**Product:** a benchtop washer for 96-well microplates

**Who needs it**
- Small diagnostic and research labs rinse immunoassay plates by hand. It is slow, and results differ between users.

**Goals**
- Fill and empty a whole plate, or only chosen columns of eight wells. A later accessory will wash rows of twelve on the same machine.
- 50 to 300 µl a well, from any of three bottles.
- One full-plate cycle at 300 µl within 2 minutes.
- Emptying height adjustable from 0.3 to 1 mm above the well floor, in steps of 0.1 mm or finer.

**Volume and cost**
- 1,500 a year for five years.
- Works cost up to €1,200; one-off production equipment up to €250,000.

**Size and mass**
- At most 400 wide, 520 deep and 230 mm high, closed, without hoses.
- At most 13 kg without bottles: one person carries it.

**Use and safety**
- The user can watch the wash behind a splash cover. It opens with under 5 N and stays open.
- Loading a plate takes under 5 N.
- A hand in the way of the moving plate, or of whatever comes down on it, feels at most 20 N.
- A hand may lean on the plate's place with 50 N, or knock the parts above it sideways with 30 N.
- No bottle siphons after a power cut.
- A spilled plate (30 ml) must not reach the electrics.
- IEC 61010-1.

**Cleaning**
- Buffers daily, then water and 70% ethanol.
- Wet parts at the plate come off without tools. Blocked passages can be cleared on the bench.

**Must fit**
- Standard plates: 127.76 x 85.48 x 14.35 mm, wells at 9 mm pitch and 10.85 mm deep.
- Bottle hoses of 3 mm bore; level sensors with M12 two-pole plugs.
- Mains lead with C13 connector, 100 to 240 V; USB-B data lead.

---

**What the numbers ask for**

Twelve columns in 120 s leave 10 s a column. A column at 300 µl takes 2.4 ml. The two hand loads, 50 N down and 30 N sideways, size the moving parts.

**Design decisions**

1. **Eight needle pairs.** Ninety-six pairs would be fastest, but need 192 tubes instead of 16, and separate valves to wash chosen columns. That breaks the cost aim. One pair would have 1.25 s to enter, empty, fill and leave each well. Eight pairs have 10 s a column.

2. **The plate travels sideways and the head only lifts.** The carrier is 157.5 mm long and travels 157 mm, so it sweeps 314.5 mm, inside a 345 mm body. Travelling front to back, it would add that sweep to the 270 mm of machinery behind the wall: 585 mm, over the 520 allowed. A toothed belt moves it 40 mm a turn. At 5 turns a second, the 99 mm across a plate take 0.5 s; a 2 mm screw would take 10 s.

3. **A lift that cannot press.** A Tr8 x 2 screw gives 0.01 mm a full step and holds without power. With the nut fixed to the head's rack, 99 N mm of motor torque would press with 2π x 99 / 2 x 0.35 = 109 N. So the rack only rests on the nut, and comes down with its own weight, about 0.5 kg or 5 N. The carrier motor is trimmed to the same torque: 99 / 6.37 = 15.5 N at the belt.

4. **A 4 mm stainless rack.** It reaches 170 mm from its front carriage screws to the head's middle. A 30 N knock gives 5,100 N mm on 59 mm³ between the screw holes, or 86 MPa, and bends it 2.1 mm. A 3 mm plate would bend 4.9 mm.

5. **Long needles suck, short ones fill.** Their tips differ by 13.5 mm, more than a well's depth, so the filling needles stay clean. A set screw under the head's front stud levels the row. Each set shares one 4 mm gallery. The filling port is in the middle, so each half carries 4 ml/s at 0.32 m/s: 0.05 kPa of velocity pressure, against 3.4 kPa in each 0.7 mm needle. The wells should therefore fill evenly from one valve. Eight metered channels would cost far more.

6. **Dose by time, waste by vacuum.** The liquid pump works against a 0.5 bar bypass. At about 8 ml/s, 50 µl a well takes 0.4 / 8 = 50 ms. The dispense valve sits just behind the wall, with 120 mm of hose to the head, so little hose stretch follows it. An air pump evacuates the waste bottle, so waste never passes through a pump. All valves are closed at rest.

7. **A nest for both plate directions.** Two crossed rectangles of 128.4 x 86.2 mm take the plate either way round, ready for rows of twelve. A two-fingered spring clip pushes it against one wall. The carrier sits on two pins and two magnets and lifts off by hand.

8. **Wet left, dry right.** The deck's groove falls to a drain, and a 2.5 mm sill stands before the drive. A steel splash wall parts pumps and valves from the supply and board.

9. **A friction hinge.** A catch would hold the cover at one angle only. Springs press two arms between washers: 2 arms x 2 faces x 110 N x 3.6 mm x 0.25 = 400 N mm, against an estimated 330 from the cover's weight.

10. **A flat 3 mm steel chassis.** A 5 mm plate would add 335 x 438 x 2 mm of steel, 2.3 kg, to what one person has to carry. Bent sheet stands need no casting tools.

11. **Moulded shells, a 13° keypad.** Over 7,500 machines the €250,000 comes to €33 each to spend on moulds; formed sheet would need its bosses glued in. The console's top stands at 203 mm. At 25° it would reach 242 mm.

**How each family is made**

- Housing and console (ABS V0, as they enclose mains parts), deck and carrier (ABS), cover (PC), hinge arms (PA6-GF30): injection moulded, with draft, even walls and cored bosses.
- Chassis, rear panel, splash wall, tower, stands, belt clamp: laser-cut DC01, bent where needed, zinc plated. Threads are cut after bending.
- Rack (304) and carrier plate (430, magnetic): laser cut, with reamed pin seats.
- Head (PPSU), manifold and valve block (PVDF): milled and drilled, with stock drills and one M5 port size.
- Needles: drawn 316 tube, bonded in a jig.
- Studs, sealing screws, pillars, hinge shaft: turned.
- Carrier bracket: sawn from an aluminium extrusion.
- Clip: formed from 301 spring strip.
- Keypad: formed polyester film. Pane: cut from PC sheet. Hinge springs: coiled steel wire. Circuit boards: FR4.

**What is bought**

Rails, stepper motors, belt, pulleys, pumps, valves, hose fittings, display, light barriers, 24 V 108 W supply, fused inlet with switch, sockets, magnets and screws.

**Order of assembly**

1. Feet, earth stud, carrier rail, motor, idler, bracket and belt onto the chassis.
2. Build the lift on its tower; screw it down from below.
3. Fit supply, board and pumps, then rear panel with manifold, splash wall and valve block. Lay wires and hoses.
4. Slide in the deck; fit the carrier plate and hang the head.
5. Fit hinge, cover, console and four pillars to the housing; lower it onto the chassis and screw the pillars down from below.
6. Screw the head-tube barbs in through the wall, push on the tubes, set the carrier down.
7. Level the needles, calibrate the dose, test earth and insulation.

**Check against the brief**

- Size: met, 345 x 459 x 203 mm of 400 x 520 x 230. Mass: met, at most 11.5 kg of 13.
- Works cost and equipment: not costed; parts and six moulds must be quoted before release. Shared valves, bent sheet and moulded shells serve them.
- Chosen columns: met. Rows of twelve: the nest is ready; the accessory head is still to be made and tested.
- Three bottles: met. Dose and evenness: to be tested; the valve's 5 ms switching is a tenth of the shortest dose.
- Two-minute cycle: to be tested.
- Emptying height: met, 0.01 mm steps; the travel reaches below the well floors.
- Hand force: met at stall, 15.5 N sideways and about 5 N down. The blow of the moving mass is to be tested; over 20 N, the carrier must run slower.
- 50 N on the plate's place: met. A hand on the front end of a turned plate gives 50 x 143 / 67.5 = 106 MPa at the carrier plate's front screw; 430 yields at 205 or more.
- 30 N knock: met in the rack, where a knock on the head's front end gives 30 x 228 / 59 = 116 MPa, and 304 also bears 205; the grip of the studs pressed into the head is to be tested.
- Cover: clear over the needles, so the wash can be watched; opens 120°; (400 + 330) / 205 = 3.6 N at the lip, to be tested. Fully open, its weight holds it, being past its balance at about 111°; short of that, staying open depends on friction. With slick faces the drag is about 190 N mm, and the cover would hold only from about 80° on.
- Plate loading: estimated 2 to 3 N, to be tested.
- Siphoning: the supply valves close without power; to be tested for leaks. The head's waste line has no valve, so its hose must end above the liquid in the waste bottle.
- Spill: to be tested. The groove holds 7,800 mm² x 2.75 mm = 21 ml of the 30; the rest relies on sill and drain, whose valve opens only under power. If any gets past, the groove must be deeper.
- Cleaning: removal and clearing met. Carrier and head lift off by hand, and sealing screws open the head's galleries. Ethanol resistance is not met: ethanol swells the PU pressure and drain hoses, which need another material, and may crack the ABS carrier and PC cover, to be tested.
- IEC 61010-1: to be tested.
- Plate, hoses, sensors, mains lead and USB: met. The 24 V supply must be ordered for 100 to 240 V.

Still open: only the controller keeps the carrier still while the needles are down, so it must check the lift's light barrier before each move. The cover has no switch, so the force limits protect the hand; if blow or needle tips fail IEC 61010-1, a switch must be added.

Trade-offs I accept: the plate keeps 0.3 mm of play each way lengthwise. At the last column the stop leaves the filling needles 0.5 mm off centre.

design.py (build123d, millimetres) builds the pieces and their assembly, and ends with product, the parts list, where each made piece names the folder of its shop programs. Part 1 of 3:

FILE: design.py
"""Benchtop strip washer for 96-well microplates."""
import math
from functools import cache

from build123d import *


# Shell. The large pieces have their origin on the bench, under the middle of the deck's front edge.
WIDTH, REAR, WALL = 345, 452, 3
FOOT_H, DECK_Z, DECK_D = 10, 30, 181
SIDE_DRAFT, DRAFT, EDGE_R = 2, 1.5, 10
SHUT_OFF = 3  # lean of the edges at which a mould's halves shut on each other
INNER_R = WALL / 2  # inside corners between walls
CROWN_Y, CROWN_Z, CROWN_R = 390, 170, 1250  # one arc runs over cover and housing
FRONT_Y, FRONT_R, REAR_R = 172, 32, 14
GROOVE_L, GROOVE_W, GROOVE_Y, GROOVE_DEEP = 306, 26, 45, 2
GROOVE_FALL, DRAIN, DRAIN_X = 1.5, (0, GROOVE_Y, 21.5), -137  # the groove falls to an outlet in its middle, whose hose leaves the deck at the rear
SILL_Y, SILL = 179.5, (WIDTH - 10, 2, 2.5)  # behind the wall and as wide as the chassis, keeps spills off the drive
CARRIER_SLOT, LIFT_SLOT = (-121, 107, 49), (-38, -6, 121)  # left, right, top
REAR_OPENING = (293, 110)
ROOF_OPENING, KERB = (87, 278, 70, 54), (2.5, 3)  # middle and size, under the console; thickness and height of the kerb round it
PILLARS, PILLAR_TOP, BAR_AF = [(x, y) for x in (-150, 150) for y in (202, 422)], 138, 8
SPRUE = (20, 348, 173)  # top of its stub, under the console
DECK_BOSSES = [(x, y) for x in (-125, 0, 125) for y in (16, 160)]
FEET = [(x, y) for x in (-150, 150) for y in (45, 400)]

# Cover and hinge
COVER_X, COVER_W, COVER_Y, COVER_DRAFT, COVER_R, COVER_GAP = -86.5, 170, 4, 4, 20, 1.5
COVER_LEAN = 2.3  # of its rear edge; with the sides' draft this gives the shut-off
PAD_W, PAD_Y, PAD_H, PAD_SLOPE, RIB_END = 78, 122, 3, 10, 255
RIB_LEAN = 20  # the rib's end behind the pad leans back, so that pad and hinge arms swing clear of it
LIP_Y, NOTCH_Y, NOTCH_Z = -3.5, 16, 61
PIVOT_Y, PIVOT_Z, PIVOT_D, SHAFT_AF, OPEN = 201.5, 144, 5, 7, 120
ARM_PITCH, ARM_W, ARM_R, ARM_T, HUB_R, ARM_DRAFT = 58, 16, 33, 4.5, 4.5, 0.75
ARM_SEAT, ARM_TIP, ARM_SCREWS = 141, 141, (148, 160)
ARMS = [COVER_X - ARM_PITCH / 2, COVER_X + ARM_PITCH / 2]
SHAFT_SCREWS = (-15, 15)
HINGE_SPRING = dict(wire=1.4, outer=8.2, active_coils=3, free_length=12.8, fitted_length=10)  # 110 N on each arm: 400 N mm of drag against the cover's 330
WASHER_T, E_CLIP = 1, (3.2, 7, 0.6)  # the clip's groove, outside and thickness
TUBE_PITCH, TUBE_Z, TUBE_HOLE = 26, 108, 15

# Console. Its own frame lies in the keypad: u across, v up the slope.
SLOPE = 13
PANEL = Location((82, 176, 160), (SLOPE, 0, 0))
CONSOLE_W, CONSOLE_L, CONSOLE_R, CONSOLE_FOOT = 148, 197, 32, 67  # a moulding of its own; its seam lies in the step
KEYPAD_W, KEYPAD_V, KEYPAD_R, FILM, EMBOSS = 136, (13, 187), 12, 0.254, 0.6  # 10 mil film
SCREEN, WINDOW, WINDOW_R, GLASS = (-12.5, 137), (97, 60), 1.2, (105.5, 67)  # 4.3 inch display
PANE, PANE_T, PANE_LEDGE = (107, 70), 1, 4  # bonded into the console and under the film, it seals the window
KEYS = ([(u, v, 11, 15, 1.5) for v in (89, 70, 51, 32) for u in (-57, -44, -31)]  # u, v, width, length, radius
        + [(8 + 16 * i, 59 + 19 * j, 12, 14, 1.5) for i, j in ((0, 1), (-1, 0), (0, 0), (1, 0), (0, -1))]
        + [(51, 164 - 17.5 * k, 16, 13, 1.5) for k in range(4)]
        + [(51, 85, 17, 17, 8.5), (51, 57, 17, 17, 8.5), (51, 28, 21, 21, 10.5)])
START = KEYS[-1][:2]
SWITCH_H, KEY_GAP, PCB = 7.3, 0.15, 1.6
KEY_BOARD_TOP = EMBOSS - FILM - KEY_GAP - SWITCH_H
KEY_BOARD = [(-66, 18), (64, 18), (64, 174), (43, 174), (43, 94), (-66, 94)]
KEY_BOARD_SCREWS = [(-50.5, 41.5), (-50.5, 79.5), (-20, 70), (22, 43), (38, 72), (57, 42), (58, 100), (59.5, 155)]
DISPLAY_SCREWS = [(SCREEN[0] + u, SCREEN[1] + v) for u in (-46, 46) for v in (-37.5, 37.5)]
DISPLAY_SEAT, SEAT_T = -9.5, 5.5
CONSOLE_SCREWS = [(-14, 44, -10.5), (36, 44, -10.5), (-45, 184, -30.5), (45, 184, -30.5)]

# Microplate (SBS plate, wells 96) and carrier (SBS nest, lengthwise and crosswise)
PLATE_L, PLATE_W, PLATE_H, WELL_PITCH, WELL_FLOOR = 127.76, 85.48, 14.35, 9, 3.5
NEST, NEST_L, NEST_W = (79, 86, 43), 128.4, 86.2
NEST_DRAFT, LEDGE = 0.5, 3  # a ledge lies under each end of the plate
CARRIER_X, CARRIER_D, CARRIER_WALL = (-90, 67.5), 137, 2.5  # from the middle of the nest
CARRIER_Z = (-9, 8, 12)  # underside, rim, raised left end
CARRIER_R, PAN_R = 1.2, 0.8  # inside corners of the walls and of the pan
TROUGH_X, TROUGH_W, TROUGH_L, TROUGH_Z = -77.3, 19, 130, 3.5
PAN_DEEP, PAN_FALL, SPOUT = 2, 1, (-58, GROOVE_Y - NEST[1] + 6)  # under the plate a pan slopes to a spout over the deck's groove
CLIP_AT, CLIP_T, CLIP_W, CLIP_R, CLIP_H = (54, -54), 0.4, 8, 1.6, 4.5
CLIP_PRESS = 0.7  # a free finger stands so far inside a seated plate's flange, and presses it with 3.2 N
CARRIER_PINS, MAGNETS = [CLIP_AT, (-54, 54)], [(-54, -54), (54, 54)]  # the carrier lifts off its plate for cleaning
PIN_D, CARRIER_PIN_L, MAGNET = 3, 6, (6, 3)
PIN_SEAT = PIN_D - 0.02  # reamed H7, a press fit for the m6 pins

# Carrier drive
SHEET, THIN = 3, 1.5
FLOOR = FOOT_H + SHEET
RAIL_H, RAIL_PITCH, CARRIAGE_L, CARRIAGE_HOLES = 13, 25, 45.4, 20  # miniature rail 12
STROKE, SLIDE_X, RAIL_Y, RAIL_L = (-155, 2), 68, 197, 210
RAIL_X = SLIDE_X + sum(STROKE) / 2
BRACKET_W, BRACKET_TOP, BRACKET_NOSE, FLAG_Y = 48, 48, 157, 232.5
NOSE_SCREWS = [(SLIDE_X, 165), (SLIDE_X - 16, 177), (SLIDE_X + 16, 177)]
BELT_Y, BELT_Z, BELT_R, BELT_T, BELT_W = 221, 41, 6.1, 1, 6  # 20 teeth of 2 mm
DRIVE_X, IDLER_X, IDLER_HALF, SPACER = -138, 120, 6, 10
STAND_Y = BELT_Y + IDLER_HALF + SPACER
STAND_HOLES = [(-12, -17), (12, -17)]
CLAMP_HOLES = [(x, y) for x in (-12, 12) for y in (-6.5, 6.5)]
NEMA_HOLES = [(x, y) for x in (-15.5, 15.5) for y in (-15.5, 15.5)]  # NEMA 17
STOP_R, STOP_OFF, SENSOR_HOLES = 4.25, 10.5, (-9.5, 9.5)
CARRIER_STOPS = [(SLIDE_X + s + k * (CARRIAGE_L / 2 + STOP_R), RAIL_Y - STOP_OFF) for s, k in zip(STROKE, (-1, 1))]
SENSOR_X = SLIDE_X + BRACKET_W / 2 - 1

# Wash head (pitch 9); its origin is on its underside, in the middle of its width and level with the middle of the rows of needles
HEAD, HEAD_W, HEAD_H, HEAD_Y = (-27.5, NEST[1], 59), 24, 24, (-58, 77)
BORE, BARB_M, BARB_TAP = 4, 5, 7  # the galleries are narrow enough to fill without trapping air
PLUG_D, PLUG_L, PLUG_TAP, PLUG_SEAT = 8, 12, 15, 22  # M8 x 1: length of the screw's thread, of the tapped one, depth of the sealing floor
CHANNELS = [(k - 3.5) * WELL_PITCH for k in range(8)]
GALLERY_L = CHANNELS[-1] + 1.5 - HEAD_Y[0]  # ends at the last needle
# The tips differ by more than the deepest well, so only the suction needles enter the plate.
SUCTION = dict(x=3.5, d=1.8, hole=1.85, wall=0.2, tip=-16.5, seat=4.5, bore=(4.5, 7.5), port=-9)  # needles, their gallery and its port
DISPENSE = dict(x=0.5, d=1.3, hole=1.35, wall=0.3, tip=-3, seat=6, bore=(-0.5, 16), port=0)
STUDS, STUD_Z, STUD_D, STUD_IN = (-40, 40), 15, 4, 5.5  # the head hangs on these in the rack
STUD_HEAD, LEAD_IN = 10, 2  # coned stud heads and a chamfer on the block lead the head onto the rack
LEVEL_M, LEVEL_L, LEVEL_RANGE = 2.5, 10, 2  # a set screw under the front stud levels the row of needles
NEEDLE_LEAD = 0.2  # the needles are bonded in a jig; the epoxy fills this countersink and leaves no crevice
STUD_PRESS, KNURL = 0.05, 2  # a smooth end leads, a knurled band at the mouth holds; the knurl is not drawn

# Lift. The rack only rests on the nut, so it comes down with no more than its weight.
LIFT, LEAD, LIFT_Y, LIFT_Z, LIFT_RAIL_L = (-1, 22), 2, 266, 62, 80  # the suction tips go from under the nest's floor to 7 over the plate
RACK_X, RACK_T, LOCK_T = HEAD[0] + HEAD_W / 2, 4, 1
TOWER_X, TOWER_Y, TOWER_TOP, TOWER_L = RACK_X + RACK_T + RAIL_H, (246, 310), 122, 62
SPINDLE, NUT_Z, SHELF_W, LIFT_FLAG_Y = (-36.5, 268), 81, 24, 299
NUT_PIN, NUT_PIN_L = (SPINDLE[0] - 8, SPINDLE[1]), 32  # slides in the nut's flange and keeps it from turning
LIFT_RAIL_Z = LIFT_Z + sum(LIFT) / 2
LIFT_STOPS = [(LIFT_Y + STOP_OFF, LIFT_Z + s + k * (CARRIAGE_L / 2 + STOP_R)) for s, k in zip(LIFT, (-1, 1))]
TOWER_FEET = [(x, y) for x in (-43, -12) for y in (254, 302)]

# Pumps, valves and electrics
BACK_Y, BACK_W, BACK_TOP, CLINCH = 442, 300, 116, 5.4
BACK_FOOT, BACK_FEET = 15, [(x, 434.5) for x in (-120, -40, 40, 120)]
SPLASH_X, SPLASH_Y, SPLASH_TOP, GROMMET, GROMMET_HOLE = -30, (316, BACK_Y), 161, (337, 138), 20  # from the tower to the rear panel, and up to the roof
SPLASH_FLANGE, SPLASH_RETURN, SPLASH_NUT_X = 16, 40, SPLASH_X + 9
SPLASH_FEET, SPLASH_TABS = [(SPLASH_NUT_X, y) for y in (330, 416)], [(SPLASH_NUT_X, z) for z in (40, 100)]
PUMPS, MOUNT_H = {"Liquid pump": (-128, 330), "Air pump": (-66, 358)}, 15
PUMP_HOLES = [(x, y) for x in (-21, 21) for y in (-34, 34)]
MANIFOLD, MANIFOLD_SIZE = (-140, BACK_Y - 14, 55), (94, 28, 20)  # origin: middle of the top's left edge
VALVES, VALVE_PORT, VALVE_HOLES, OUTLET, MANIFOLD_SCREWS = (33, 50, 67), 4, [(-5.5, -10), (5.5, 10)], 17, (8, 86)
GALLERY = (MANIFOLD_SIZE[0], -VALVE_PORT, -MANIFOLD_SIZE[2] / 2)  # its mouth
SCREW_TAP, SCREW_DRILL = 8.5, 10  # depths of the M3 holes in manifold and valve block
VALVE_BLOCK, BLOCK_W, BLOCK_D, BLOCK_Z = (COVER_X, 180, TUBE_Z), 38, 20, (-18, 10)  # origin: in its front, between the head's two tubes
BLOCK_VALVES, BLOCK_CROSS, BLOCK_SCREWS = (-10.5, 10.5), 12, [(-10, 5), (10, 5)]  # drain and dispense valve; depth at which the passages cross
BLOCK_STAND_Y, BLOCK_FEET = 244.5, [(COVER_X + x, 261) for x in (-12, 12)]
PORTS = [(-128, 100), (-52, 76), (-52, 100)]  # waste, vacuum, exhaust
SOCKETS, INLET = [(-4 + 22 * k, 95) for k in range(4)], (120, 83)
USB, USB_SCREWS = (87, 90), (-14.5, 14.5)  # USB-B
SUPPLY, SUPPLY_HOLES, SUPPLY_SPACER = (78.5, 379.5), [(x, y) for x in (-52.5, 52.5) for y in (-38.5, 38.5)], 15
BOARD, BOARD_SIZE, STANDOFF = (90, 286), (140, 80), 10
BOARD_HOLES = [(x, y) for x in (-65, 0, 65) for y in (-35, 35)]
EARTH, PANEL_EARTH = (-5, 420), (-4, 70)
LOADS = {"AIR": 0.75, "LIQUID": 0.33, "VALVE1": 0.1, "VALVE2": 0.1, "VALVE3": 0.1, "DRAIN": 0.1, "DOSE": 0.1}  # amps at 24 V
WINDINGS, LEVELS = ("A1", "A2", "B1", "B2"), ["LEVEL1", "LEVEL2", "LEVEL3", "LEVEL4"]  # a motor's first coil lies between A1 and B1
DISPLAY_NETS, DATA_NETS = ["+5V", "GND", "TX", "RX"], ["VBUS", "D-", "D+", "GND"]
CONSOLE_NETS = DISPLAY_NETS + ["SDA", "SCL"]

LOW, HIGH = (Align.CENTER, Align.CENTER, Align.MIN), (Align.CENTER, Align.CENTER, Align.MAX)
UP, DOWN, LEFT, RIGHT, FORE, AFT = (0, 0, 1), (0, 0, -1), (-1, 0, 0), (1, 0, 0), (0, -1, 0), (0, 1, 0)


def tan(degrees):
    return math.tan(math.radians(degrees))


def crown(y):
    return CROWN_Z - CROWN_R + math.sqrt(CROWN_R**2 - (y - CROWN_Y) ** 2)


def front(z):
    return FRONT_Y + (z - DECK_Z) * tan(DRAFT)


def row(count, pitch, middle=0):
    return [middle + (k - (count - 1) / 2) * pitch for k in range(count)]


def moved(points, by):
    return [(x + by[0], y + by[1]) for x, y in points]


def facing(point, way):
    """A place whose z axis points along way."""
    return Plane(point, z_dir=way).location


def block(x, y, z):
    return Solid.make_box(x[1] - x[0], y[1] - y[0], z[1] - z[0], Plane((x[0], y[0], z[0])))


def boss(end, d, length):
    """A drafted boss that hangs from above down to end."""
    return Solid.make_cone(d / 2, d / 2 + length * tan(0.75), length, Plane(end))


def cored(mouth, d, depth):
    """A moulded hole that narrows upward."""
    return Solid.make_cone(d / 2, d / 2 - depth * tan(0.6), depth, Plane(mouth))


def bore(point, way, d, depth):
    return Solid.make_cylinder(d / 2, depth, Plane(point, z_dir=way))


def strip(points, t, r):
    """The section of sheet t thick, bent to inner radius r along a middle line."""
    with BuildLine(mode=Mode.PRIVATE) as middle:
        FilletPolyline(*points, radius=r + t / 2)
    left, right = (Face(middle.wire().offset_2d(t / 2, side=side)) for side in (Side.LEFT, Side.RIGHT))
    return left + right


def turned(points):
    with BuildPart(mode=Mode.PRIVATE) as part:
        with BuildSketch(Plane.XZ):
            Polygon(*points, align=None)
        revolve()
    return part.part


# ---------------------------------------------------------------- shell

def hood(x, y, drafts, radii, inset, base):
    """A body under the crown, with leaning sides and ends. x and y hold at the deck's top; radii round the crown's two ends."""
    with BuildPart(mode=Mode.PRIVATE) as body:
        with BuildSketch(Plane.YZ) as side:
            (a, b), top = y, CROWN_Z + 20
            Polygon(*[(p + k * (inset + (z - DECK_Z) * tan(d)), z) for p, k, d, z in
                      ((a, 1, drafts[0], base), (b, -1, drafts[1], base), (b, -1, drafts[1], top), (a, 1, drafts[0], top))], align=None)
            with Locations(Location((CROWN_Y, CROWN_Z - CROWN_R), -90)):
                Circle(CROWN_R - inset, mode=Mode.INTERSECT)
            for end, r in zip((0, -1), radii):
                if r:
                    fillet(side.vertices().filter_by(lambda v: v.Y > 100).sort_by(Axis.X)[end], r - inset)
        extrude(amount=WIDTH, both=True)
        with BuildSketch(Plane.XZ):
            Polygon(*[(p + k * (inset + (z - DECK_Z) * tan(SIDE_DRAFT)), z) for p, k, z in
                      ((x[0], 1, base - 1), (x[1], -1, base - 1), (x[1], -1, top), (x[0], 1, top))], align=None)
        extrude(amount=2 * REAR, both=True, mode=Mode.INTERSECT)
    return body.part


def rim(body, end, keep):
    """The edges round the left (0) or right (-1) face of a hood, above its base."""
    return body.faces().sort_by(Axis.X)[end].edges().filter_by(lambda e: e.center().Z > DECK_Z + 5 and keep(e.center()))


def rib_ends():
    return (FRONT_Y, crown(FRONT_Y) + PAD_H + 0.3), (RIB_END + 10, crown(RIB_END) + 1)


@cache
def housing_body(inset=0.0):
    half, base = WIDTH / 2 - (DECK_Z - FOOT_H) * tan(SIDE_DRAFT), FOOT_H - 2 * inset
    right = hood((-half / 2, half), (FRONT_Y, REAR), (DRAFT, DRAFT), (FRONT_R, REAR_R), inset, base)
    right = right.fillet(EDGE_R - inset, rim(right, -1, lambda p: True))
    left = hood((-half, COVER_X + COVER_W / 2), (FRONT_Y, REAR), (DRAFT, DRAFT), (0, REAR_R), inset, base)
    left = left.fillet(EDGE_R - inset, [e for end in (0, -1) for e in rim(left, end, lambda p: p.Y > DECK_D + 5)])
    with BuildPart(mode=Mode.PRIVATE) as rib:  # fades into the roof behind the cover's pad
        for at, top in rib_ends():
            with BuildSketch(Plane.XZ.offset(-at)):
                with Locations((COVER_X, top - inset)):
                    Trapezoid(PAD_W + 12 - inset, 10, 50, align=(Align.CENTER, Align.MAX))
        loft(ruled=True)
        split(bisect_by=Plane((0, front(DECK_Z) + inset, DECK_Z), z_dir=(0, 1, -tan(DRAFT))))
        if not inset:
            split(bisect_by=Plane((0, front(crown(FRONT_Y)), crown(FRONT_Y)), z_dir=(0, 1, -tan(RIB_LEAN))))
    left += rib.part
    if inset:
        left = left.fillet(INNER_R, left.faces().sort_by(Axis.Y)[0].edges().filter_by(lambda e: e.center().Z > DECK_Z))
    return right.fuse(left, tol=1e-3)


def wall_place(x, z):
    return facing((x, front(z), z), (0, -1, tan(DRAFT)))


TUBE_HOLES = [wall_place(x, TUBE_Z) for x in row(2, TUBE_PITCH, COVER_X)]


def front_openings(y=(FRONT_Y - 10, FRONT_Y + 8)):
    slots = [block(s[:2], y, (0, s[2])) for s in (CARRIER_SLOT, LIFT_SLOT)]
    slots += [block((x - ARM_W / 2 - 1, x + ARM_W / 2 + 1), y, (PIVOT_Z - 24, PIVOT_Z + HUB_R + ARM_W * tan(ARM_DRAFT))) for x in ARMS]
    return slots + [bore((p.position.X, y[0], TUBE_Z), AFT, TUBE_HOLE, y[1] - y[0]) for p in TUBE_HOLES]


def deck_notch():
    with BuildPart(mode=Mode.PRIVATE) as notch:
        with BuildSketch(Plane.YZ):
            Polygon((0, 0), (DECK_D + DECK_Z * tan(SHUT_OFF), 0), (DECK_D, DECK_Z), (0, DECK_Z), align=None)
        extrude(amount=WIDTH, both=True)
    return notch.part


def rear_opening():
    with BuildPart(mode=Mode.PRIVATE) as opening:
        with BuildSketch(Plane.XZ.offset(-BACK_Y)):
            Trapezoid(*REAR_OPENING, 90 - SHUT_OFF, align=(Align.CENTER, Align.MIN))
        extrude(amount=-100)
    return opening.part


def roof_opening(grow=0.0):
    with BuildPart(mode=Mode.PRIVATE) as opening:
        with BuildSketch(Plane((*ROOF_OPENING[:2], CROWN_Z - 15))):
            RectangleRounded(ROOF_OPENING[2] + 2 * grow, ROOF_OPENING[3] + 2 * grow, 5 + grow)
        extrude(amount=18, taper=3)
    return opening.part


def console_holes():
    return [((PANEL * Pos(u, v, z)).position, Plane(PANEL).z_dir * -1) for u, v, z in CONSOLE_SCREWS]


def make_housing(drilled=True):
    with BuildPart() as gussets:  # tie the hinge's bosses to the front wall
        with BuildSketch(Plane((COVER_X, PIVOT_Y - 2, PIVOT_Z - 20))):
            with Locations(*[(x, 0) for x in SHAFT_SCREWS]):
                Rectangle(1.4, PIVOT_Y - FRONT_Y, align=(Align.CENTER, Align.MAX))
        extrude(amount=36, taper=-0.6)
        split(bisect_by=Plane((0, PIVOT_Y - 4, PIVOT_Z + SHAFT_AF / 2), z_dir=(0, -1, 1)))
    with BuildPart() as inside:
        add(housing_body(WALL))
        add([boss((x, y, PILLAR_TOP), 10, 35) for x, y in PILLARS], mode=Mode.SUBTRACT)
        add([boss((COVER_X + x, PIVOT_Y, PIVOT_Z + SHAFT_AF / 2), 6.5, 12) for x in SHAFT_SCREWS], mode=Mode.SUBTRACT)
        add(gussets.part, mode=Mode.SUBTRACT)
    with BuildPart() as housing:
        add([housing_body(), roof_opening(KERB[0]) & hood((-WIDTH, WIDTH), (FRONT_Y, REAR), (0, 0), (0, 0), -KERB[1], 0)])
        add(inside.part, mode=Mode.SUBTRACT)
        add([*front_openings(), deck_notch(), rear_opening(), roof_opening()], mode=Mode.SUBTRACT)
        for top, way in console_holes():  # seats square to the console's screws
            with BuildSketch(Plane(top, z_dir=way)):
                Circle(5)
            extrude(amount=SEAT_T / math.cos(math.radians(SLOPE)), dir=DOWN)
        add(Solid.make_cone(2.5, 2.7, 5, Plane(SPRUE, z_dir=DOWN)))
        for x, y in PILLARS:  # seats for the inserts, cored up to the roof
            add([bore((x, y, PILLAR_TOP), UP, 5, 8), cored((x, y, PILLAR_TOP), 5, crown(y) - WALL - PILLAR_TOP)], mode=Mode.SUBTRACT)
        add([cored((COVER_X + x, PIVOT_Y, PIVOT_Z + SHAFT_AF / 2), 2.4, 7) for x in SHAFT_SCREWS], mode=Mode.SUBTRACT)
        if drilled:
            add([bore(top - way * 2, way, 3.4, 10) for top, way in console_holes()], mode=Mode.SUBTRACT)
    return housing.part


def deck_body(inset=0.0):
    floor = DECK_Z - GROOVE_DEEP - GROOVE_FALL - inset
    with BuildPart(mode=Mode.PRIVATE) as groove:
        with BuildSketch(Plane((0, GROOVE_Y, DECK_Z))):
            SlotOverall(GROOVE_L + 2 * inset, GROOVE_W + 2 * inset)
        extrude(amount=-10, taper=5)
        with BuildSketch(Plane.XZ.offset(-GROOVE_Y)):
            Polygon((-GROOVE_L, floor + 2 * GROOVE_FALL), (0, floor), (GROOVE_L, floor + 2 * GROOVE_FALL), (0, CROWN_Z), align=None)
        extrude(amount=GROOVE_W, both=True, mode=Mode.INTERSECT)
    with BuildPart(mode=Mode.PRIVATE) as body:
        with BuildSketch(Plane.XY.offset(FOOT_H)) as plan:
            with Locations((0, DECK_D / 2)):
                Rectangle(WIDTH - 2 * inset, DECK_D - 2 * inset)
            fillet(plan.vertices().group_by(Axis.Y)[0], EDGE_R - inset)
        extrude(amount=DECK_Z - FOOT_H - inset, taper=1)
        if inset:
            fillet(body.edges().filter_by(lambda e: e.center().Z > FLOOR), INNER_R)
        add(groove.part, mode=Mode.SUBTRACT)
    return body.part


def deck_openings():
    """In the rear wall, for the chassis and the drain hose."""
    with BuildPart(mode=Mode.PRIVATE) as openings:
        with BuildSketch(Plane.XZ.offset(6 - DECK_D)):
            Rectangle(WIDTH - 2 * WALL - 2, FLOOR, align=(Align.CENTER, Align.MIN))
            with Locations((DRAIN_X, 0)):
                Trapezoid(12, 22, 90 - SHUT_OFF, align=(Align.CENTER, Align.MIN))
        extrude(amount=-100)
    return openings.part


def make_deck(drilled=True):
    with BuildPart() as deck:
        add(deck_body())
        fillet(deck.faces().sort_by(Axis.Z)[-1].outer_wire().edges().filter_by(lambda e: e.center().Y < DECK_D - 5), 0.8)
        add(deck_body(WALL), mode=Mode.SUBTRACT)
        with BuildSketch(Plane.XY.offset(DECK_Z)):
            with Locations((0, SILL_Y)):
                Rectangle(*SILL[:2])
        extrude(amount=SILL[2], taper=2)
        with BuildSketch(Plane.XY.offset(DECK_Z - WALL)):  # ribs
            with Locations(*[(x, 117) for x in (-65, 65)]):
                Rectangle(1.8, 123)
        extrude(amount=-9, taper=0.75)
        add([boss((x, y, FLOOR), 7, DECK_Z - FLOOR - 2) for x, y in DECK_BOSSES])
        add([cored((x, y, FLOOR), 2.9, DECK_Z - FLOOR - WALL) for x, y in DECK_BOSSES], mode=Mode.SUBTRACT)
        add(boss(DRAIN, 2 * BARB_M, WALL))
        add([deck_openings(), *[bore(DRAIN, UP, BARB_M, 8)] * drilled], mode=Mode.SUBTRACT)
    return deck.part


PAD_TOP = Plane((COVER_X, PAD_Y, crown(PAD_Y) + PAD_H + 1), x_dir=RIGHT, z_dir=(0, -tan(PAD_SLOPE), 1))


@cache
def cover_body(inset=0.0):
    body = hood((COVER_X - COVER_W / 2, COVER_X + COVER_W / 2), (COVER_Y, DECK_D + 20), (COVER_DRAFT, 0), (COVER_R, 0), inset, DECK_Z - 2 * inset)
    body = body.fillet(EDGE_R - inset, [e for end in (0, -1) for e in rim(body, end, lambda p: p.Y < DECK_D)])
    with BuildPart(mode=Mode.PRIVATE) as pad:
        with BuildSketch(Pos(0, 0, -inset) * PAD_TOP.location):
            with Locations((0, 45)):
                RectangleRounded(PAD_W - 6 - 1.2 * inset, 90 - 1.2 * inset, 8 - 0.6 * inset)
        extrude(amount=-8, taper=-35)
    return body + pad.part


def cover_rear(z):
    top = crown(FRONT_Y) + PAD_H
    return front(top) - COVER_GAP - (top - z) * tan(COVER_LEAN)


def behind_cover():
    return Plane((0, cover_rear(DECK_Z), DECK_Z), x_dir=RIGHT, z_dir=(0, 1, -tan(COVER_LEAN))) * block((-400, 400), (-400, 400), (0, 200))


def cover_notch():
    with BuildPart(mode=Mode.PRIVATE) as notch:
        with BuildSketch(Plane.YZ.offset(COVER_X + COVER_W / 2 - 8)):
            Polygon((NOTCH_Y - (NOTCH_Z - 2) * tan(SHUT_OFF), 0), (REAR, 0), (REAR, NOTCH_Z), (NOTCH_Y + 2, NOTCH_Z), (NOTCH_Y, NOTCH_Z - 2), align=None)
        extrude(amount=100)
    return notch.part


def make_cover():
    screws = [(x + 1.5, y, ARM_SEAT) for x in ARMS for y in ARM_SCREWS]
    with BuildPart() as cover:
        add(cover_body())
        with BuildSketch(Plane.XY.offset(DECK_Z)):  # finger lip
            with BuildLine():
                lip = ThreePointArc((COVER_X - 30, COVER_Y + 1.5), (COVER_X, LIP_Y), (COVER_X + 30, COVER_Y + 1.5))
                Line(lip @ 1, lip @ 0)
            make_face()
        extrude(amount=WALL)
        add(cover_body(WALL).cut(*[boss(p, 6.5, 20) for p in screws]), mode=Mode.SUBTRACT)
        add([behind_cover(), cover_notch(), *[bore(p, UP, 2.5, 7.2) for p in screws]], mode=Mode.SUBTRACT)
    return cover.part


def arm_holes():
    return [(1.5, y - PIVOT_Y, ARM_SEAT - PIVOT_Z) for y in ARM_SCREWS]


def make_hinge_arm(drilled=True):
    """A goose neck about its pivot, drawn in y and z; the spoke meets the top of its slot when the cover is open."""
    seat, tip, half = ARM_SEAT - PIVOT_Z - ARM_W / 2 * tan(ARM_DRAFT), ARM_TIP - PIVOT_Y, ARM_W / 2
    with BuildSketch() as neck:
        Circle(ARM_R)
        Circle(ARM_R - ARM_T, mode=Mode.SUBTRACT)
        with Locations((0, seat)):
            Rectangle(100, 50, align=(Align.CENTER, Align.MAX), mode=Mode.INTERSECT)
        with Locations(Rot(0, 0, OPEN) * Pos(0, HUB_R - ARM_T)):
            Rectangle(100, 50, align=(Align.CENTER, Align.MAX), mode=Mode.SUBTRACT)
        with Locations(Rot(0, 0, OPEN) * Pos(0, HUB_R)):
            Rectangle(ARM_R - 1, ARM_T, align=(Align.MAX, Align.MAX))
        for vertex, r in zip(neck.vertices().filter_by(lambda v: v.X > HUB_R).sort_by_distance((0, 0, 0)), (1, ARM_T + 1)):  # the elbow
            fillet(neck.vertices().sort_by_distance(vertex)[0], r)
        Circle(HUB_R)
        with Locations((tip, seat)):
            Rectangle(-tip - ARM_R + 2, WALL, align=(Align.MIN, Align.MAX))
    with BuildPart() as arm:
        with BuildSketch(Plane.YZ.offset(half)):
            add(neck.sketch)
        extrude(amount=-ARM_W, taper=-ARM_DRAFT)
        with BuildSketch(Plane.YZ.offset(-half)):  # web
            Polygon((tip + 1, seat - 1), (tip + 1, seat - WALL), (-24, -21.5), (-31, seat - 1), align=None)
        extrude(amount=WALL)
        add(Rot(0, 90, 0) * cored((0, 0, -half), PIVOT_D - 0.3, ARM_W), mode=Mode.SUBTRACT)
        if drilled:
            add([bore((-half, 0, 0), RIGHT, PIVOT_D + 0.1, ARM_W), *[bore(at, DOWN, 3.2, WALL + 1) for at in arm_holes()]], mode=Mode.SUBTRACT)
    return arm.part


SHAFT_SHOULDER, JOURNAL_D = (ARM_PITCH - ARM_W) / 2 - WASHER_T, PIVOT_D - 0.1
SPRING_AT = (ARM_PITCH + ARM_W) / 2 + WASHER_T  # on each journal: washer, arm, washer, spring, washer, clip
E_CLIP_AT = SPRING_AT + HINGE_SPRING["fitted_length"] + WASHER_T
E_GROOVE_END, E_GROOVE_W, SHAFT_L = E_CLIP_AT + E_CLIP[2], 0.65, 2 * E_CLIP_AT + 6


def make_hinge_shaft():
    """Along z, with a journal at each end."""
    with BuildPart() as shaft:
        with BuildSketch():
            RegularPolygon(SHAFT_AF / 2, 6, major_radius=False)
        extrude(amount=SHAFT_SHOULDER, both=True)
        Cylinder(JOURNAL_D / 2, SHAFT_L)
        chamfer(shaft.edges().filter_by(GeomType.CIRCLE).filter_by(lambda e: abs(e.center().Z) > ARM_PITCH / 2), 0.5)
        add([bore((0, -SHAFT_AF, z), AFT, 3.2, 2 * SHAFT_AF) for z in SHAFT_SCREWS], mode=Mode.SUBTRACT)
        for k in (-1, 1):
            add(facing((0, 0, k * E_GROOVE_END), (0, 0, -k)) * make_ring(PIVOT_D, E_CLIP[0], E_GROOVE_W), mode=Mode.SUBTRACT)
    return shaft.part


def make_hinge_spring():
    return make_ring(HINGE_SPRING["outer"], HINGE_SPRING["outer"] - 2 * HINGE_SPRING["wire"], HINGE_SPRING["fitted_length"])


PILLAR_L, PILLAR_STUD, PILLAR_TAP = PILLAR_TOP - FLOOR, 7, 9


def make_pillar():
    with BuildPart() as pillar:
        with BuildSketch():
            RegularPolygon(BAR_AF / 2, 6, major_radius=False)
        extrude(amount=PILLAR_L)
        with Locations((0, 0, PILLAR_L)):  # M4 stud with its relief
            add(turned([(0, 0), (1.5, 0), (1.5, 1.5), (2, 1.5), (2, PILLAR_STUD - 0.5), (1.5, PILLAR_STUD), (0, PILLAR_STUD)]))
        add([bore((0, 0, 0), UP, 4, PILLAR_TAP), bore((0, 0, 0), UP, 3.3, PILLAR_TAP + 3)], mode=Mode.SUBTRACT)
    return pillar.part


# ---------------------------------------------------------------- console

def in_panel(shape):
    return PANEL.inverse() * shape


@cache
def console_body(inset=0.0):
    with BuildPart(mode=Mode.PRIVATE) as body:
        with BuildSketch(Plane.YZ) as side:
            Polygon((-29.5, -100), (CONSOLE_L + 50, -100), (CONSOLE_L, 0), (-13, 0), align=None)
            fillet(side.vertices().group_by(Axis.Y)[-1].sort_by(Axis.X)[0], CONSOLE_R)
            fillet(side.vertices().group_by(Axis.Y)[-1].sort_by(Axis.X)[-1], 10)
            if inset:
                offset(amount=-inset)
        extrude(amount=CONSOLE_W, both=True)
        with BuildSketch(Plane.XZ):
            Polygon(*[(k * (CONSOLE_W / 2 - inset - z * tan(1)), z) for k, z in ((-1, -110), (1, -110), (1, 5), (-1, 5))], align=None)
        extrude(amount=300, both=True, mode=Mode.INTERSECT)
        fillet([e for end in (0, -1) for e in body.faces().sort_by(Axis.X)[end].edges() if e.center().Z > -90], 4 - inset)
    return body.part


@cache
def under_console():
    """The housing with 0.2 of room round it, and all that lies below the console's lower edge."""
    with BuildPart(mode=Mode.PRIVATE) as under:
        with BuildSketch(Plane.XZ.offset(-FRONT_Y - 10)):
            with Locations((PANEL.position.X, CONSOLE_FOOT + EDGE_R - 1)):
                Rectangle(2 * WIDTH, 200, align=(Align.CENTER, Align.MAX))
            with Locations((PANEL.position.X, CONSOLE_FOOT)):
                RectangleRounded(CONSOLE_W + 3, 50, EDGE_R, align=(Align.CENTER, Align.MIN), mode=Mode.SUBTRACT)
        extrude(amount=150)
        add(hood((-WIDTH, WIDTH), (FRONT_Y, REAR + 100), (DRAFT, 0), (FRONT_R, 0), -0.2, -100))
    return in_panel(under.part)


def keypad_outline(grow=0.0):
    with BuildSketch(mode=Mode.PRIVATE) as outline:
        with Locations((0, sum(KEYPAD_V) / 2)):
            RectangleRounded(KEYPAD_W + 2 * grow, KEYPAD_V[1] - KEYPAD_V[0] + 2 * grow, KEYPAD_R + grow)
    return outline.sketch


def make_console():
    posts = ([(p, 6.5, 2.4, 8) for p in CONSOLE_SCREWS] + [((*p, KEY_BOARD_TOP), 5, 1.8, 5.5) for p in KEY_BOARD_SCREWS]
             + [((*p, DISPLAY_SEAT), 5, 1.8, 6.5) for p in DISPLAY_SCREWS])  # end, diameter, pilot hole and its depth
    with BuildPart() as console:
        add(console_body())
        add([console_body(WALL), under_console()], mode=Mode.SUBTRACT)
        add([boss(p, d, -p[2] - 1) for p, d, _, _ in posts])
        add([cored(p, hole, depth) for p, _, hole, depth in posts], mode=Mode.SUBTRACT)
        extrude(keypad_outline(0.2), amount=-FILM, mode=Mode.SUBTRACT)
        with BuildSketch():
            with Locations(SCREEN):
                RectangleRounded(PANE[0] - 2 * PANE_LEDGE, PANE[1] - 2 * PANE_LEDGE, WINDOW_R)
            with Locations(*[k[:2] for k in KEYS]):
                Circle(4.75)
        extrude(amount=-WALL, mode=Mode.SUBTRACT)
        with BuildSketch(Plane((*SCREEN, 0))):
            RectangleRounded(PANE[0] + 0.4, PANE[1] + 0.4, WINDOW_R)
        extrude(amount=-FILM - PANE_T, mode=Mode.SUBTRACT)
    return console.part


def make_pane():
    with BuildPart() as pane:
        with BuildSketch():
            RectangleRounded(*PANE, WINDOW_R)
        extrude(amount=PANE_T)
    return pane.part


def key_domes():
    with BuildSketch(mode=Mode.PRIVATE) as keys:
        for u, v, w, l, r in KEYS:
            with Locations((u, v)):
                Circle(r - EMBOSS) if 2 * r == w else RectangleRounded(w - 2 * EMBOSS, l - 2 * EMBOSS, r)
    with BuildPart(mode=Mode.PRIVATE) as domes:
        extrude(keys.sketch.moved(Pos(0, 0, EMBOSS)), amount=-EMBOSS, taper=-45)
    return domes.part


def make_keypad():
    """Embossed polyester film; its underside lies on z = 0."""
    domes = key_domes()
    with BuildPart() as keypad:
        extrude(keypad_outline(), amount=FILM)
        add(domes.moved(Pos(0, 0, FILM)))
        add(domes, mode=Mode.SUBTRACT)
        with BuildSketch():
            with Locations(SCREEN):
                RectangleRounded(*WINDOW, WINDOW_R)
        extrude(amount=FILM, mode=Mode.SUBTRACT)
    return keypad.part


def make_key_board():
    with BuildPart() as board:
        with BuildSketch() as outline:
            Polygon(*KEY_BOARD, align=None)
            fillet(outline.vertices(), 2)
        extrude(amount=PCB)
        add([bore((*p, 0), UP, 2.4, PCB) for p in KEY_BOARD_SCREWS], mode=Mode.SUBTRACT)
        add([bore((*p[:2], 0), UP, 8, PCB) for p in CONSOLE_SCREWS[:2]], mode=Mode.SUBTRACT)
    return board.part


# ---------------------------------------------------------------- carrier

def nest_cross(grow, length=NEST_L):
    with BuildSketch(mode=Mode.PRIVATE) as cross:
        Rectangle(length + 2 * grow, NEST_W + 2 * grow)
        Rectangle(NEST_W + 2 * grow, length + 2 * grow)
    return cross.sketch


def carrier_body(inset=0.0):
    """About the middle of the nest's floor."""
    (left, right), (base, top, raised) = CARRIER_X, CARRIER_Z
    with BuildPart(mode=Mode.PRIVATE) as body:
        with BuildSketch(Plane.XY.offset(base)):
            with Locations(((left + right) / 2, 0)):
                RectangleRounded(right - left - 2 * inset, CARRIER_D - 2 * inset, 6 - inset)
        extrude(amount=raised - base - inset, taper=0.75)
        add(block((-NEST_W / 2 - 0.3, 100), (-100, 100), (top - inset, 20)), mode=Mode.SUBTRACT)
    return body.part


def pan_floor(deep):
    return Plane((0, 0, -deep), z_dir=(-tan(PAN_FALL), 0, 1))


def clip_pockets(grow, deep):
    with BuildPart(mode=Mode.PRIVATE) as pockets:
        with BuildSketch(Plane.XY.offset(-deep)):
            with Locations((CLIP_AT[0] - grow, -NEST_W / 2), Location((NEST_W / 2, CLIP_AT[1] + grow), 90)):  # their walls meet in the corner
                RectangleRounded(CLIP_W + 2 + 4 * grow, 6 + 2 * grow, 1)
        extrude(amount=20, taper=-1)
        split(bisect_by=pan_floor(deep))
    return pockets.part


def pan(grow, deep):
    with BuildPart(mode=Mode.PRIVATE) as hollow:
        extrude(nest_cross(grow).moved(Pos(0, 0, -deep - 2)), amount=20, taper=-0.75)
        split(bisect_by=pan_floor(deep))
    return hollow.part


def make_carrier():
    (base, top, raised), wall, seat = CARRIER_Z, CARRIER_WALL, CARRIER_Z[0] + SHEET
    corners = [(i * a / 2, j * b / 2) for a, b in ((NEST_L, NEST_W), (NEST_W, NEST_L)) for i in (-1, 1) for j in (-1, 1)]
    with BuildPart(mode=Mode.PRIVATE) as room:  # cored out from below
        add(carrier_body(wall))
        add(pan(wall, PAN_DEEP + 2), mode=Mode.SUBTRACT)
        with BuildSketch(Plane.XY.offset(TROUGH_Z - wall)):
            with Locations((TROUGH_X, 0)):
                Rectangle(TROUGH_W + 2 * wall, CARRIER_D)
        extrude(amount=20, taper=-0.75, mode=Mode.SUBTRACT)
        add(clip_pockets(2, PAN_DEEP + 2), mode=Mode.SUBTRACT)
        fillet(room.edges().filter_by(lambda e: e.center().Z > base + 1 and not e.is_interior), CARRIER_R)
        add([boss((*p, seat), d, 20) for points, d in ((CARRIER_PINS, 7), (MAGNETS, 9)) for p in points], mode=Mode.SUBTRACT)
    with BuildPart() as carrier:
        add(carrier_body())
        add(room.part, mode=Mode.SUBTRACT)
        extrude(nest_cross(0), amount=20, taper=-NEST_DRAFT, mode=Mode.SUBTRACT)
        for z, x in ((top, (-NEST_W / 2 - 0.3, 100)), (raised, (-100, -NEST_W / 2 - 0.3))):  # lead-in
            add(extrude(nest_cross(0).moved(Pos(0, 0, z - 1.5)), amount=1.5, taper=-30, mode=Mode.PRIVATE) & block(x, (-100, 100), (0, 20)), mode=Mode.SUBTRACT)
        add([boss((*p, 0), 2.6, 20) for p in corners] + [clip_pockets(0, PAN_DEEP)], mode=Mode.SUBTRACT)
        add(extrude(nest_cross(0, NEST_L - 2 * LEDGE), amount=base, taper=NEST_DRAFT, mode=Mode.PRIVATE) & pan(wall, PAN_DEEP), mode=Mode.SUBTRACT)
        fillet(carrier.faces().sort_by_distance((0, 0, -PAN_DEEP))[0].edges(), PAN_R)
        with BuildSketch(Plane.XY.offset(TROUGH_Z)):
            with Locations((TROUGH_X, 0)):
                RectangleRounded(TROUGH_W, TROUGH_L, 3)
        extrude(amount=raised, taper=-2, mode=Mode.SUBTRACT)
        fillet(carrier.faces().sort_by_distance((TROUGH_X, 0, TROUGH_Z))[0].edges(), CARRIER_R)
        add(boss((*SPOUT, base - 2), 6, 7))
        add([cored((*SPOUT, base - 2), 3.2, 12), bore((*CLIP_AT, top), DOWN, 2.4, 7)], mode=Mode.SUBTRACT)
        add([cored((x, y, seat), d, (raised if x < 0 else top) - wall - seat) for points, d in ((CARRIER_PINS[1:], PIN_D), (MAGNETS, 5)) for x, y in points], mode=Mode.SUBTRACT)
        add([bore((*p, seat), UP, MAGNET[0] + 0.1, MAGNET[1]) for p in MAGNETS], mode=Mode.SUBTRACT)
        with BuildSketch(Plane.XY.offset(seat)):  # a hole and a slot for the pins
            with Locations(CARRIER_PINS[0]):
                Circle(PIN_D / 2 + 0.075)
            with Locations(CARRIER_PINS[1]):
                SlotOverall(PIN_D + 1, PIN_D + 0.15, -45)
        extrude(amount=4.5, taper=0.6, mode=Mode.SUBTRACT)
        add(tongue_notch(), mode=Mode.SUBTRACT)
    return carrier.part


def tongue_notch():
    x = SLIDE_X - NEST[0]
    return block((x - BRACKET_W / 2 - 1, x + BRACKET_W / 2 + 1), (CARRIER_D / 2 - 4, 120), (-50, CARRIER_Z[0] + SHEET))


def make_clip():
    """Two looped fingers, one for each way round that the plate can lie; about its screw, on the carrier's rim."""
    t, reach, tip = CLIP_T, -CLIP_AT[1] - PLATE_W / 2 + (NEST_W - PLATE_W) / 2, 1.2 - CARRIER_Z[1]
    finger = strip([(CLIP_W / 2 - 1, t / 2), (5.2, t / 2), (5.2, CLIP_H), (9.5, CLIP_H), (reach + CLIP_PRESS - t / 2, tip)], t, CLIP_R)
    with BuildPart() as clip:
        with Locations((0.5, -0.5, 0)):
            Box(CLIP_W - 1, CLIP_W - 1, t, align=LOW)
        for plane in (Plane.YZ, Plane((0, 0, 0), x_dir=LEFT, z_dir=AFT)):
            extrude(plane * finger, amount=CLIP_W / 2 - 1, both=True)
        Hole(1.6)
    return clip.part


def carrier_plate_taps():
    return [((x - NEST[0], y - NEST[1], SHEET), DOWN, 3) for x, y in NOSE_SCREWS]


def carrier_plate_seats():
    return [((*p, SHEET), DOWN, PIN_SEAT) for p in CARRIER_PINS]


def through_sheet(holes, t=SHEET):
    return [bore(point, way, d, t) for point, way, d in holes]


def make_carrier_plate():
    with BuildPart() as plate:
        with BuildSketch() as outline:
            with Locations((SLIDE_X - NEST[0], -62)):
                Rectangle(BRACKET_W, DECK_D + 2 - NEST[1] + 62, align=(Align.CENTER, Align.MIN))
            with Locations(*[(0, y) for _, y in MAGNETS]):
                Rectangle(122, 16)
            fillet(outline.vertices(), 2)
        extrude(amount=SHEET)
        add(through_sheet(carrier_plate_taps() + carrier_plate_seats()), mode=Mode.SUBTRACT)
    return plate.part


def bracket_section():
    """In y and z: nose, two legs on the carriage, a groove for the belt and the home flag."""
    top, foot, nose, web = BRACKET_TOP, FLOOR + RAIL_H, NEST[2] + CARRIER_Z[0] + SHEET, BRACKET_TOP - 8
    (a, b), groove = row(2, CARRIAGE_HOLES, RAIL_Y), BRACKET_TOP - 0.8 * BELT_T
    return [(BRACKET_NOSE, nose), (a - 3.5, nose), (a - 3.5, foot), (a + 3.5, foot), (a + 3.5, web), (b - 3.5, web), (b - 3.5, foot), (b + 3.5, foot),
            (b + 3.5, web), (FLAG_Y - 1.5, web), (FLAG_Y - 1.5, FLOOR + 6), (FLAG_Y + 1.5, FLOOR + 6), (FLAG_Y + 1.5, top),
            (BELT_Y + 4, top), (BELT_Y + 4, groove), (BELT_Y - 4, groove), (BELT_Y - 4, top), (BRACKET_NOSE, top)]


CARRIAGE_SCREWS = [(x, y) for x in row(2, CARRIAGE_HOLES, SLIDE_X) for y in row(2, CARRIAGE_HOLES, RAIL_Y)]
CLAMP_SCREWS = moved(CLAMP_HOLES, (SLIDE_X, BELT_Y))


def make_carrier_bracket():
    with BuildPart() as bracket:
        with BuildSketch(Plane.YZ.offset(SLIDE_X)):
            Polygon(*bracket_section(), align=None)
        extrude(amount=BRACKET_W / 2, both=True)
        for points, d in ((CARRIAGE_SCREWS, 3.4), (CLAMP_SCREWS, 3)):
            with Locations(*[(*p, BRACKET_TOP) for p in points]):
                Hole(d / 2, 25 if d > 3 else 8)
        with Locations(*[(*p, BRACKET_TOP) for p in NOSE_SCREWS]):
            CounterSinkHole(1.7, 3.4, 12, 90)
    return bracket.part


def make_belt_clamp():
    with BuildPart() as clamp:
        with BuildSketch():
            RectangleRounded(36, 21, 2)
            with Locations(*CLAMP_HOLES):
                Circle(1.7, mode=Mode.SUBTRACT)
        extrude(amount=THIN)
    return clamp.part

# ---------------------------------------------------------------- head and lift

def gallery(point, way, length):
    """A blind bore behind the thread and flat floor for a sealing screw."""
    return [bore(point, way, d, depth) for d, depth in ((PLUG_D, PLUG_TAP), (PLUG_D - 1, PLUG_SEAT), (BORE, length))]


def barb_seat(point, way, depth):
    return [bore(point, way, BARB_M, BARB_TAP), bore(point, way, 4.2, depth)]


def screw_seats(points, way):
    return [bore(point, way, d, depth) for point in points for d, depth in ((3, SCREW_TAP), (2.5, SCREW_DRILL))]


def needle_hole_depth(line):
    return line["bore"][1] - BORE / 2 + (1.2 if line is SUCTION else 0.6)


def make_head():
    with BuildPart() as head:
        add(block((-HEAD_W / 2, HEAD_W / 2), HEAD_Y, (0, HEAD_H)))
        chamfer(head.edges().filter_by(Axis.Y).group_by(Axis.X)[-1].sort_by(Axis.Z)[0], LEAD_IN)
        for line in (SUCTION, DISPENSE):
            (x, z), r = line["bore"], line["hole"] / 2
            add([*gallery((x, HEAD_Y[0], z), AFT, GALLERY_L), *barb_seat((-HEAD_W / 2, line["port"], z), RIGHT, x + HEAD_W / 2)], mode=Mode.SUBTRACT)
            with Locations(*[facing((line["x"], y, 0), DOWN) for y in CHANNELS]):
                if line is SUCTION:  # seated on a shoulder, which sets the height of the tips
                    Hole(line["d"] / 2 - line["wall"], needle_hole_depth(line))
                CounterSinkHole(r, r + NEEDLE_LEAD, line["seat"] if line is SUCTION else needle_hole_depth(line), 90)
        add([bore((HEAD_W / 2, y, STUD_Z), LEFT, 3, STUD_IN + 0.5) for y in STUDS] + [bore((HEAD_W / 2, y, STUD_Z), LEFT, 2.9, STUD_IN + 1.1) for y in STUDS], mode=Mode.SUBTRACT)
    return head.part


def make_needle(line):
    with BuildPart() as needle:
        Cylinder(line["d"] / 2, line["seat"] - line["tip"], align=LOW)
        Hole(line["d"] / 2 - line["wall"])
    return needle.part


def make_suction_needle():
    return make_needle(SUCTION)


def make_dispense_needle():
    return make_needle(DISPENSE)


SEAL_D, SEAL_H = 4.5, 0.8  # the collar that carries an O-ring 4.5 x 1 lands on the seat's floor when the ring is squeezed by a fifth
PLUG_HEAD, PLUG_RELIEF, PLUG_SLOT, PLUG_PROUD = (9.4, 2.5), (6.6, 2), 1.5, 0.3
PLUG_COLLAR = -PLUG_SEAT - PLUG_PROUD
PLUG_END = PLUG_COLLAR - 2
PLUG_PROFILE = [(BORE / 2 - 0.6, PLUG_END), (BORE / 2 - 0.2, PLUG_END + 0.4), (BORE / 2 - 0.2, PLUG_COLLAR), (SEAL_D / 2, PLUG_COLLAR), (SEAL_D / 2, PLUG_COLLAR + SEAL_H),
                (PLUG_D / 2 - 0.65, PLUG_COLLAR + SEAL_H), (PLUG_D / 2 - 0.65, -PLUG_L), (PLUG_D / 2, 0.65 - PLUG_L)]


def make_sealing_screw():
    (head, high), (neck, long) = PLUG_HEAD, PLUG_RELIEF
    with BuildPart() as screw:
        add(turned([(0, PLUG_END), *PLUG_PROFILE, (PLUG_D / 2, -long), (neck / 2, -long), (neck / 2, 0), (head / 2, 0), (head / 2, high), (0, high)]))
        with Locations((0, 0, high)):
            Box(head, PLUG_SLOT, PLUG_SLOT, align=HIGH, mode=Mode.SUBTRACT)
    return screw.part


STUD_PROFILE = [(1.1, -STUD_IN), (1.5 + STUD_PRESS / 2, 0.8 - STUD_IN), (1.5 + STUD_PRESS / 2, 0),
                (STUD_D / 2, 0), (STUD_D / 2, RACK_T + 0.05), (STUD_HEAD / 2, RACK_T + LEAD_IN), (STUD_HEAD / 2, RACK_T + LEAD_IN + 0.6)]


def make_head_stud():
    return turned([(0, -STUD_IN), *STUD_PROFILE, (0, STUD_PROFILE[-1][1])])


RACK_SCREWS = [(y, z) for y in row(2, CARRIAGE_HOLES, LIFT_Y) for z in row(2, CARRIAGE_HOLES, LIFT_Z)]
LEVEL_HOLE, LEVEL_TIP = (RACK_X + RACK_T / 2, HEAD[1] + STUDS[0], HEAD[2]), STUD_Z - STUD_D / 2


def rack_seats():
    return [((*NUT_PIN, NUT_Z), UP, PIN_SEAT)]


def rack_holes():
    return [((RACK_X, *p), RIGHT, 3.4) for p in RACK_SCREWS]


def make_rack():
    t, low, high, nose = RACK_T, HEAD[2], HEAD[2] + HEAD_H - 1, HEAD[1] + HEAD_Y[0]
    x, shoulder, (a, b), (c, d) = RACK_X + t / 2, NUT_Z - t - 2, row(2, SHELF_W, SPINDLE[1]), row(2, 10, LIFT_FLAG_Y)
    with BuildPart() as rack:
        with BuildSketch(Plane.YZ.offset(RACK_X)):
            Polygon((nose, low), (TOWER_Y[0] - 8, low), (TOWER_Y[0] + 2, LIFT_Z - 16), (b, LIFT_Z - 16), (d, low), (d, 90), (c, 90), (c, shoulder),
                    (a - 6, shoulder), (a - 12, high), (nose, high), align=None)
            for y, drop in zip(STUDS, (LEVEL_RANGE, 0)):  # seats for the head's studs, with a lead-in
                with Locations((HEAD[1] + y, HEAD[2] + STUD_Z + 0.15)):
                    Polygon(*[(k * (STUD_D / 2 + 0.15 + w), z) for k in (1, -1) for w, z in ((0, -drop), (0, 3), (3, 9))[::k]], align=None, mode=Mode.SUBTRACT)
                    with Locations((0, -drop)):
                        Circle(STUD_D / 2 + 0.15, mode=Mode.SUBTRACT)
        extrude(amount=t)
        with BuildSketch(Plane.XY.offset(low)):  # guard across the head's end
            add(strip([(x, nose), (x, nose - 7), (HEAD[0] - HEAD_W / 2, nose - 7)], t, t))
        extrude(amount=high - low)
        with BuildSketch(Plane.XZ.offset(-SPINDLE[1])):  # shelf on the nut
            add(strip([(x, shoulder), (x, NUT_Z + t / 2), (SPINDLE[0] - 14, NUT_Z + t / 2)], t, t))
        extrude(amount=(b - a) / 2, both=True)
        add([bore((*SPINDLE, NUT_Z), UP, 11, t), bore(LEVEL_HOLE, UP, LEVEL_M, LEVEL_TIP), *through_sheet(rack_seats() + rack_holes(), t)], mode=Mode.SUBTRACT)
    return rack.part


def tower_taps():
    return ([((TOWER_X, LIFT_Y, z), RIGHT, 3) for z in row(3, RAIL_PITCH, LIFT_RAIL_Z)] + [((TOWER_X, *p), RIGHT, 5) for p in LIFT_STOPS]
            + [((*p, FLOOR), UP, 3) for p in TOWER_FEET] + [((RACK_X + RACK_T / 2 + x, LIFT_FLAG_Y, TOWER_TOP), DOWN, 3) for x in SENSOR_HOLES])


def make_tower():
    t, x = SHEET, TOWER_X + SHEET / 2
    with BuildPart() as tower:
        with BuildSketch(Plane.XZ.offset(-TOWER_Y[1])):
            add(strip([(x - TOWER_L, FLOOR + t / 2), (x, FLOOR + t / 2), (x, TOWER_TOP - t / 2), (x - TOWER_L, TOWER_TOP - t / 2)], t, t))
        extrude(amount=TOWER_Y[1] - TOWER_Y[0])
        add([bore((*p, TOWER_TOP), DOWN, 3.4, t) for p in moved(NEMA_HOLES, SPINDLE)], mode=Mode.SUBTRACT)
        add([bore((*p, FLOOR), UP, 6.5, t) for p in moved(NEMA_HOLES, SPINDLE)], mode=Mode.SUBTRACT)  # for the driver
        add([bore((*SPINDLE, TOWER_TOP), DOWN, 22.3, t), *through_sheet(tower_taps())], mode=Mode.SUBTRACT)
    return tower.part


# ---------------------------------------------------------------- chassis

def angle(width, foot, height, t):
    """A bent angle: the upright's front lies on y = 0, the foot on z = 0 and toward -y."""
    return extrude(Plane.YZ * strip([(-foot, t / 2), (t / 2, t / 2), (t / 2, height)], t, t), amount=width / 2, both=True, mode=Mode.PRIVATE)


STAND_AXIS = BELT_Z - FLOOR


def stand_taps(idler=False):
    return [((*p, 0), UP, 3) for p in STAND_HOLES] + [((0, 0, STAND_AXIS), AFT, 5)] * idler


def motor_holes():
    return [((x, 0, STAND_AXIS + z), AFT, 3.4) for x, z in NEMA_HOLES]


def make_motor_stand():
    with BuildPart() as stand:
        add(angle(46, 24, STAND_AXIS + 23, SHEET))
        add([bore((0, 0, STAND_AXIS), AFT, 22.3, SHEET), *through_sheet(stand_taps() + motor_holes())], mode=Mode.SUBTRACT)
    return stand.part


def make_idler_stand():
    with BuildPart() as stand:
        add(angle(38, 24, STAND_AXIS + 10, SHEET))
        add(through_sheet(stand_taps(True)), mode=Mode.SUBTRACT)
    return stand.part


MOUNTS = [p for pump in PUMPS.values() for p in moved(PUMP_HOLES, pump)]
SUPPLY_SCREWS, POSTS = moved(SUPPLY_HOLES, SUPPLY), moved(BOARD_HOLES, BOARD)


def chassis_taps():
    m3 = [(x, RAIL_Y) for x in row(8, RAIL_PITCH, RAIL_X)] + [(SENSOR_X, FLAG_Y + y) for y in SENSOR_HOLES] + POSTS + FEET
    return [((*p, FLOOR), DOWN, d) for d, points in ((3, m3), (4, [EARTH]), (5, CARRIER_STOPS)) for p in points]
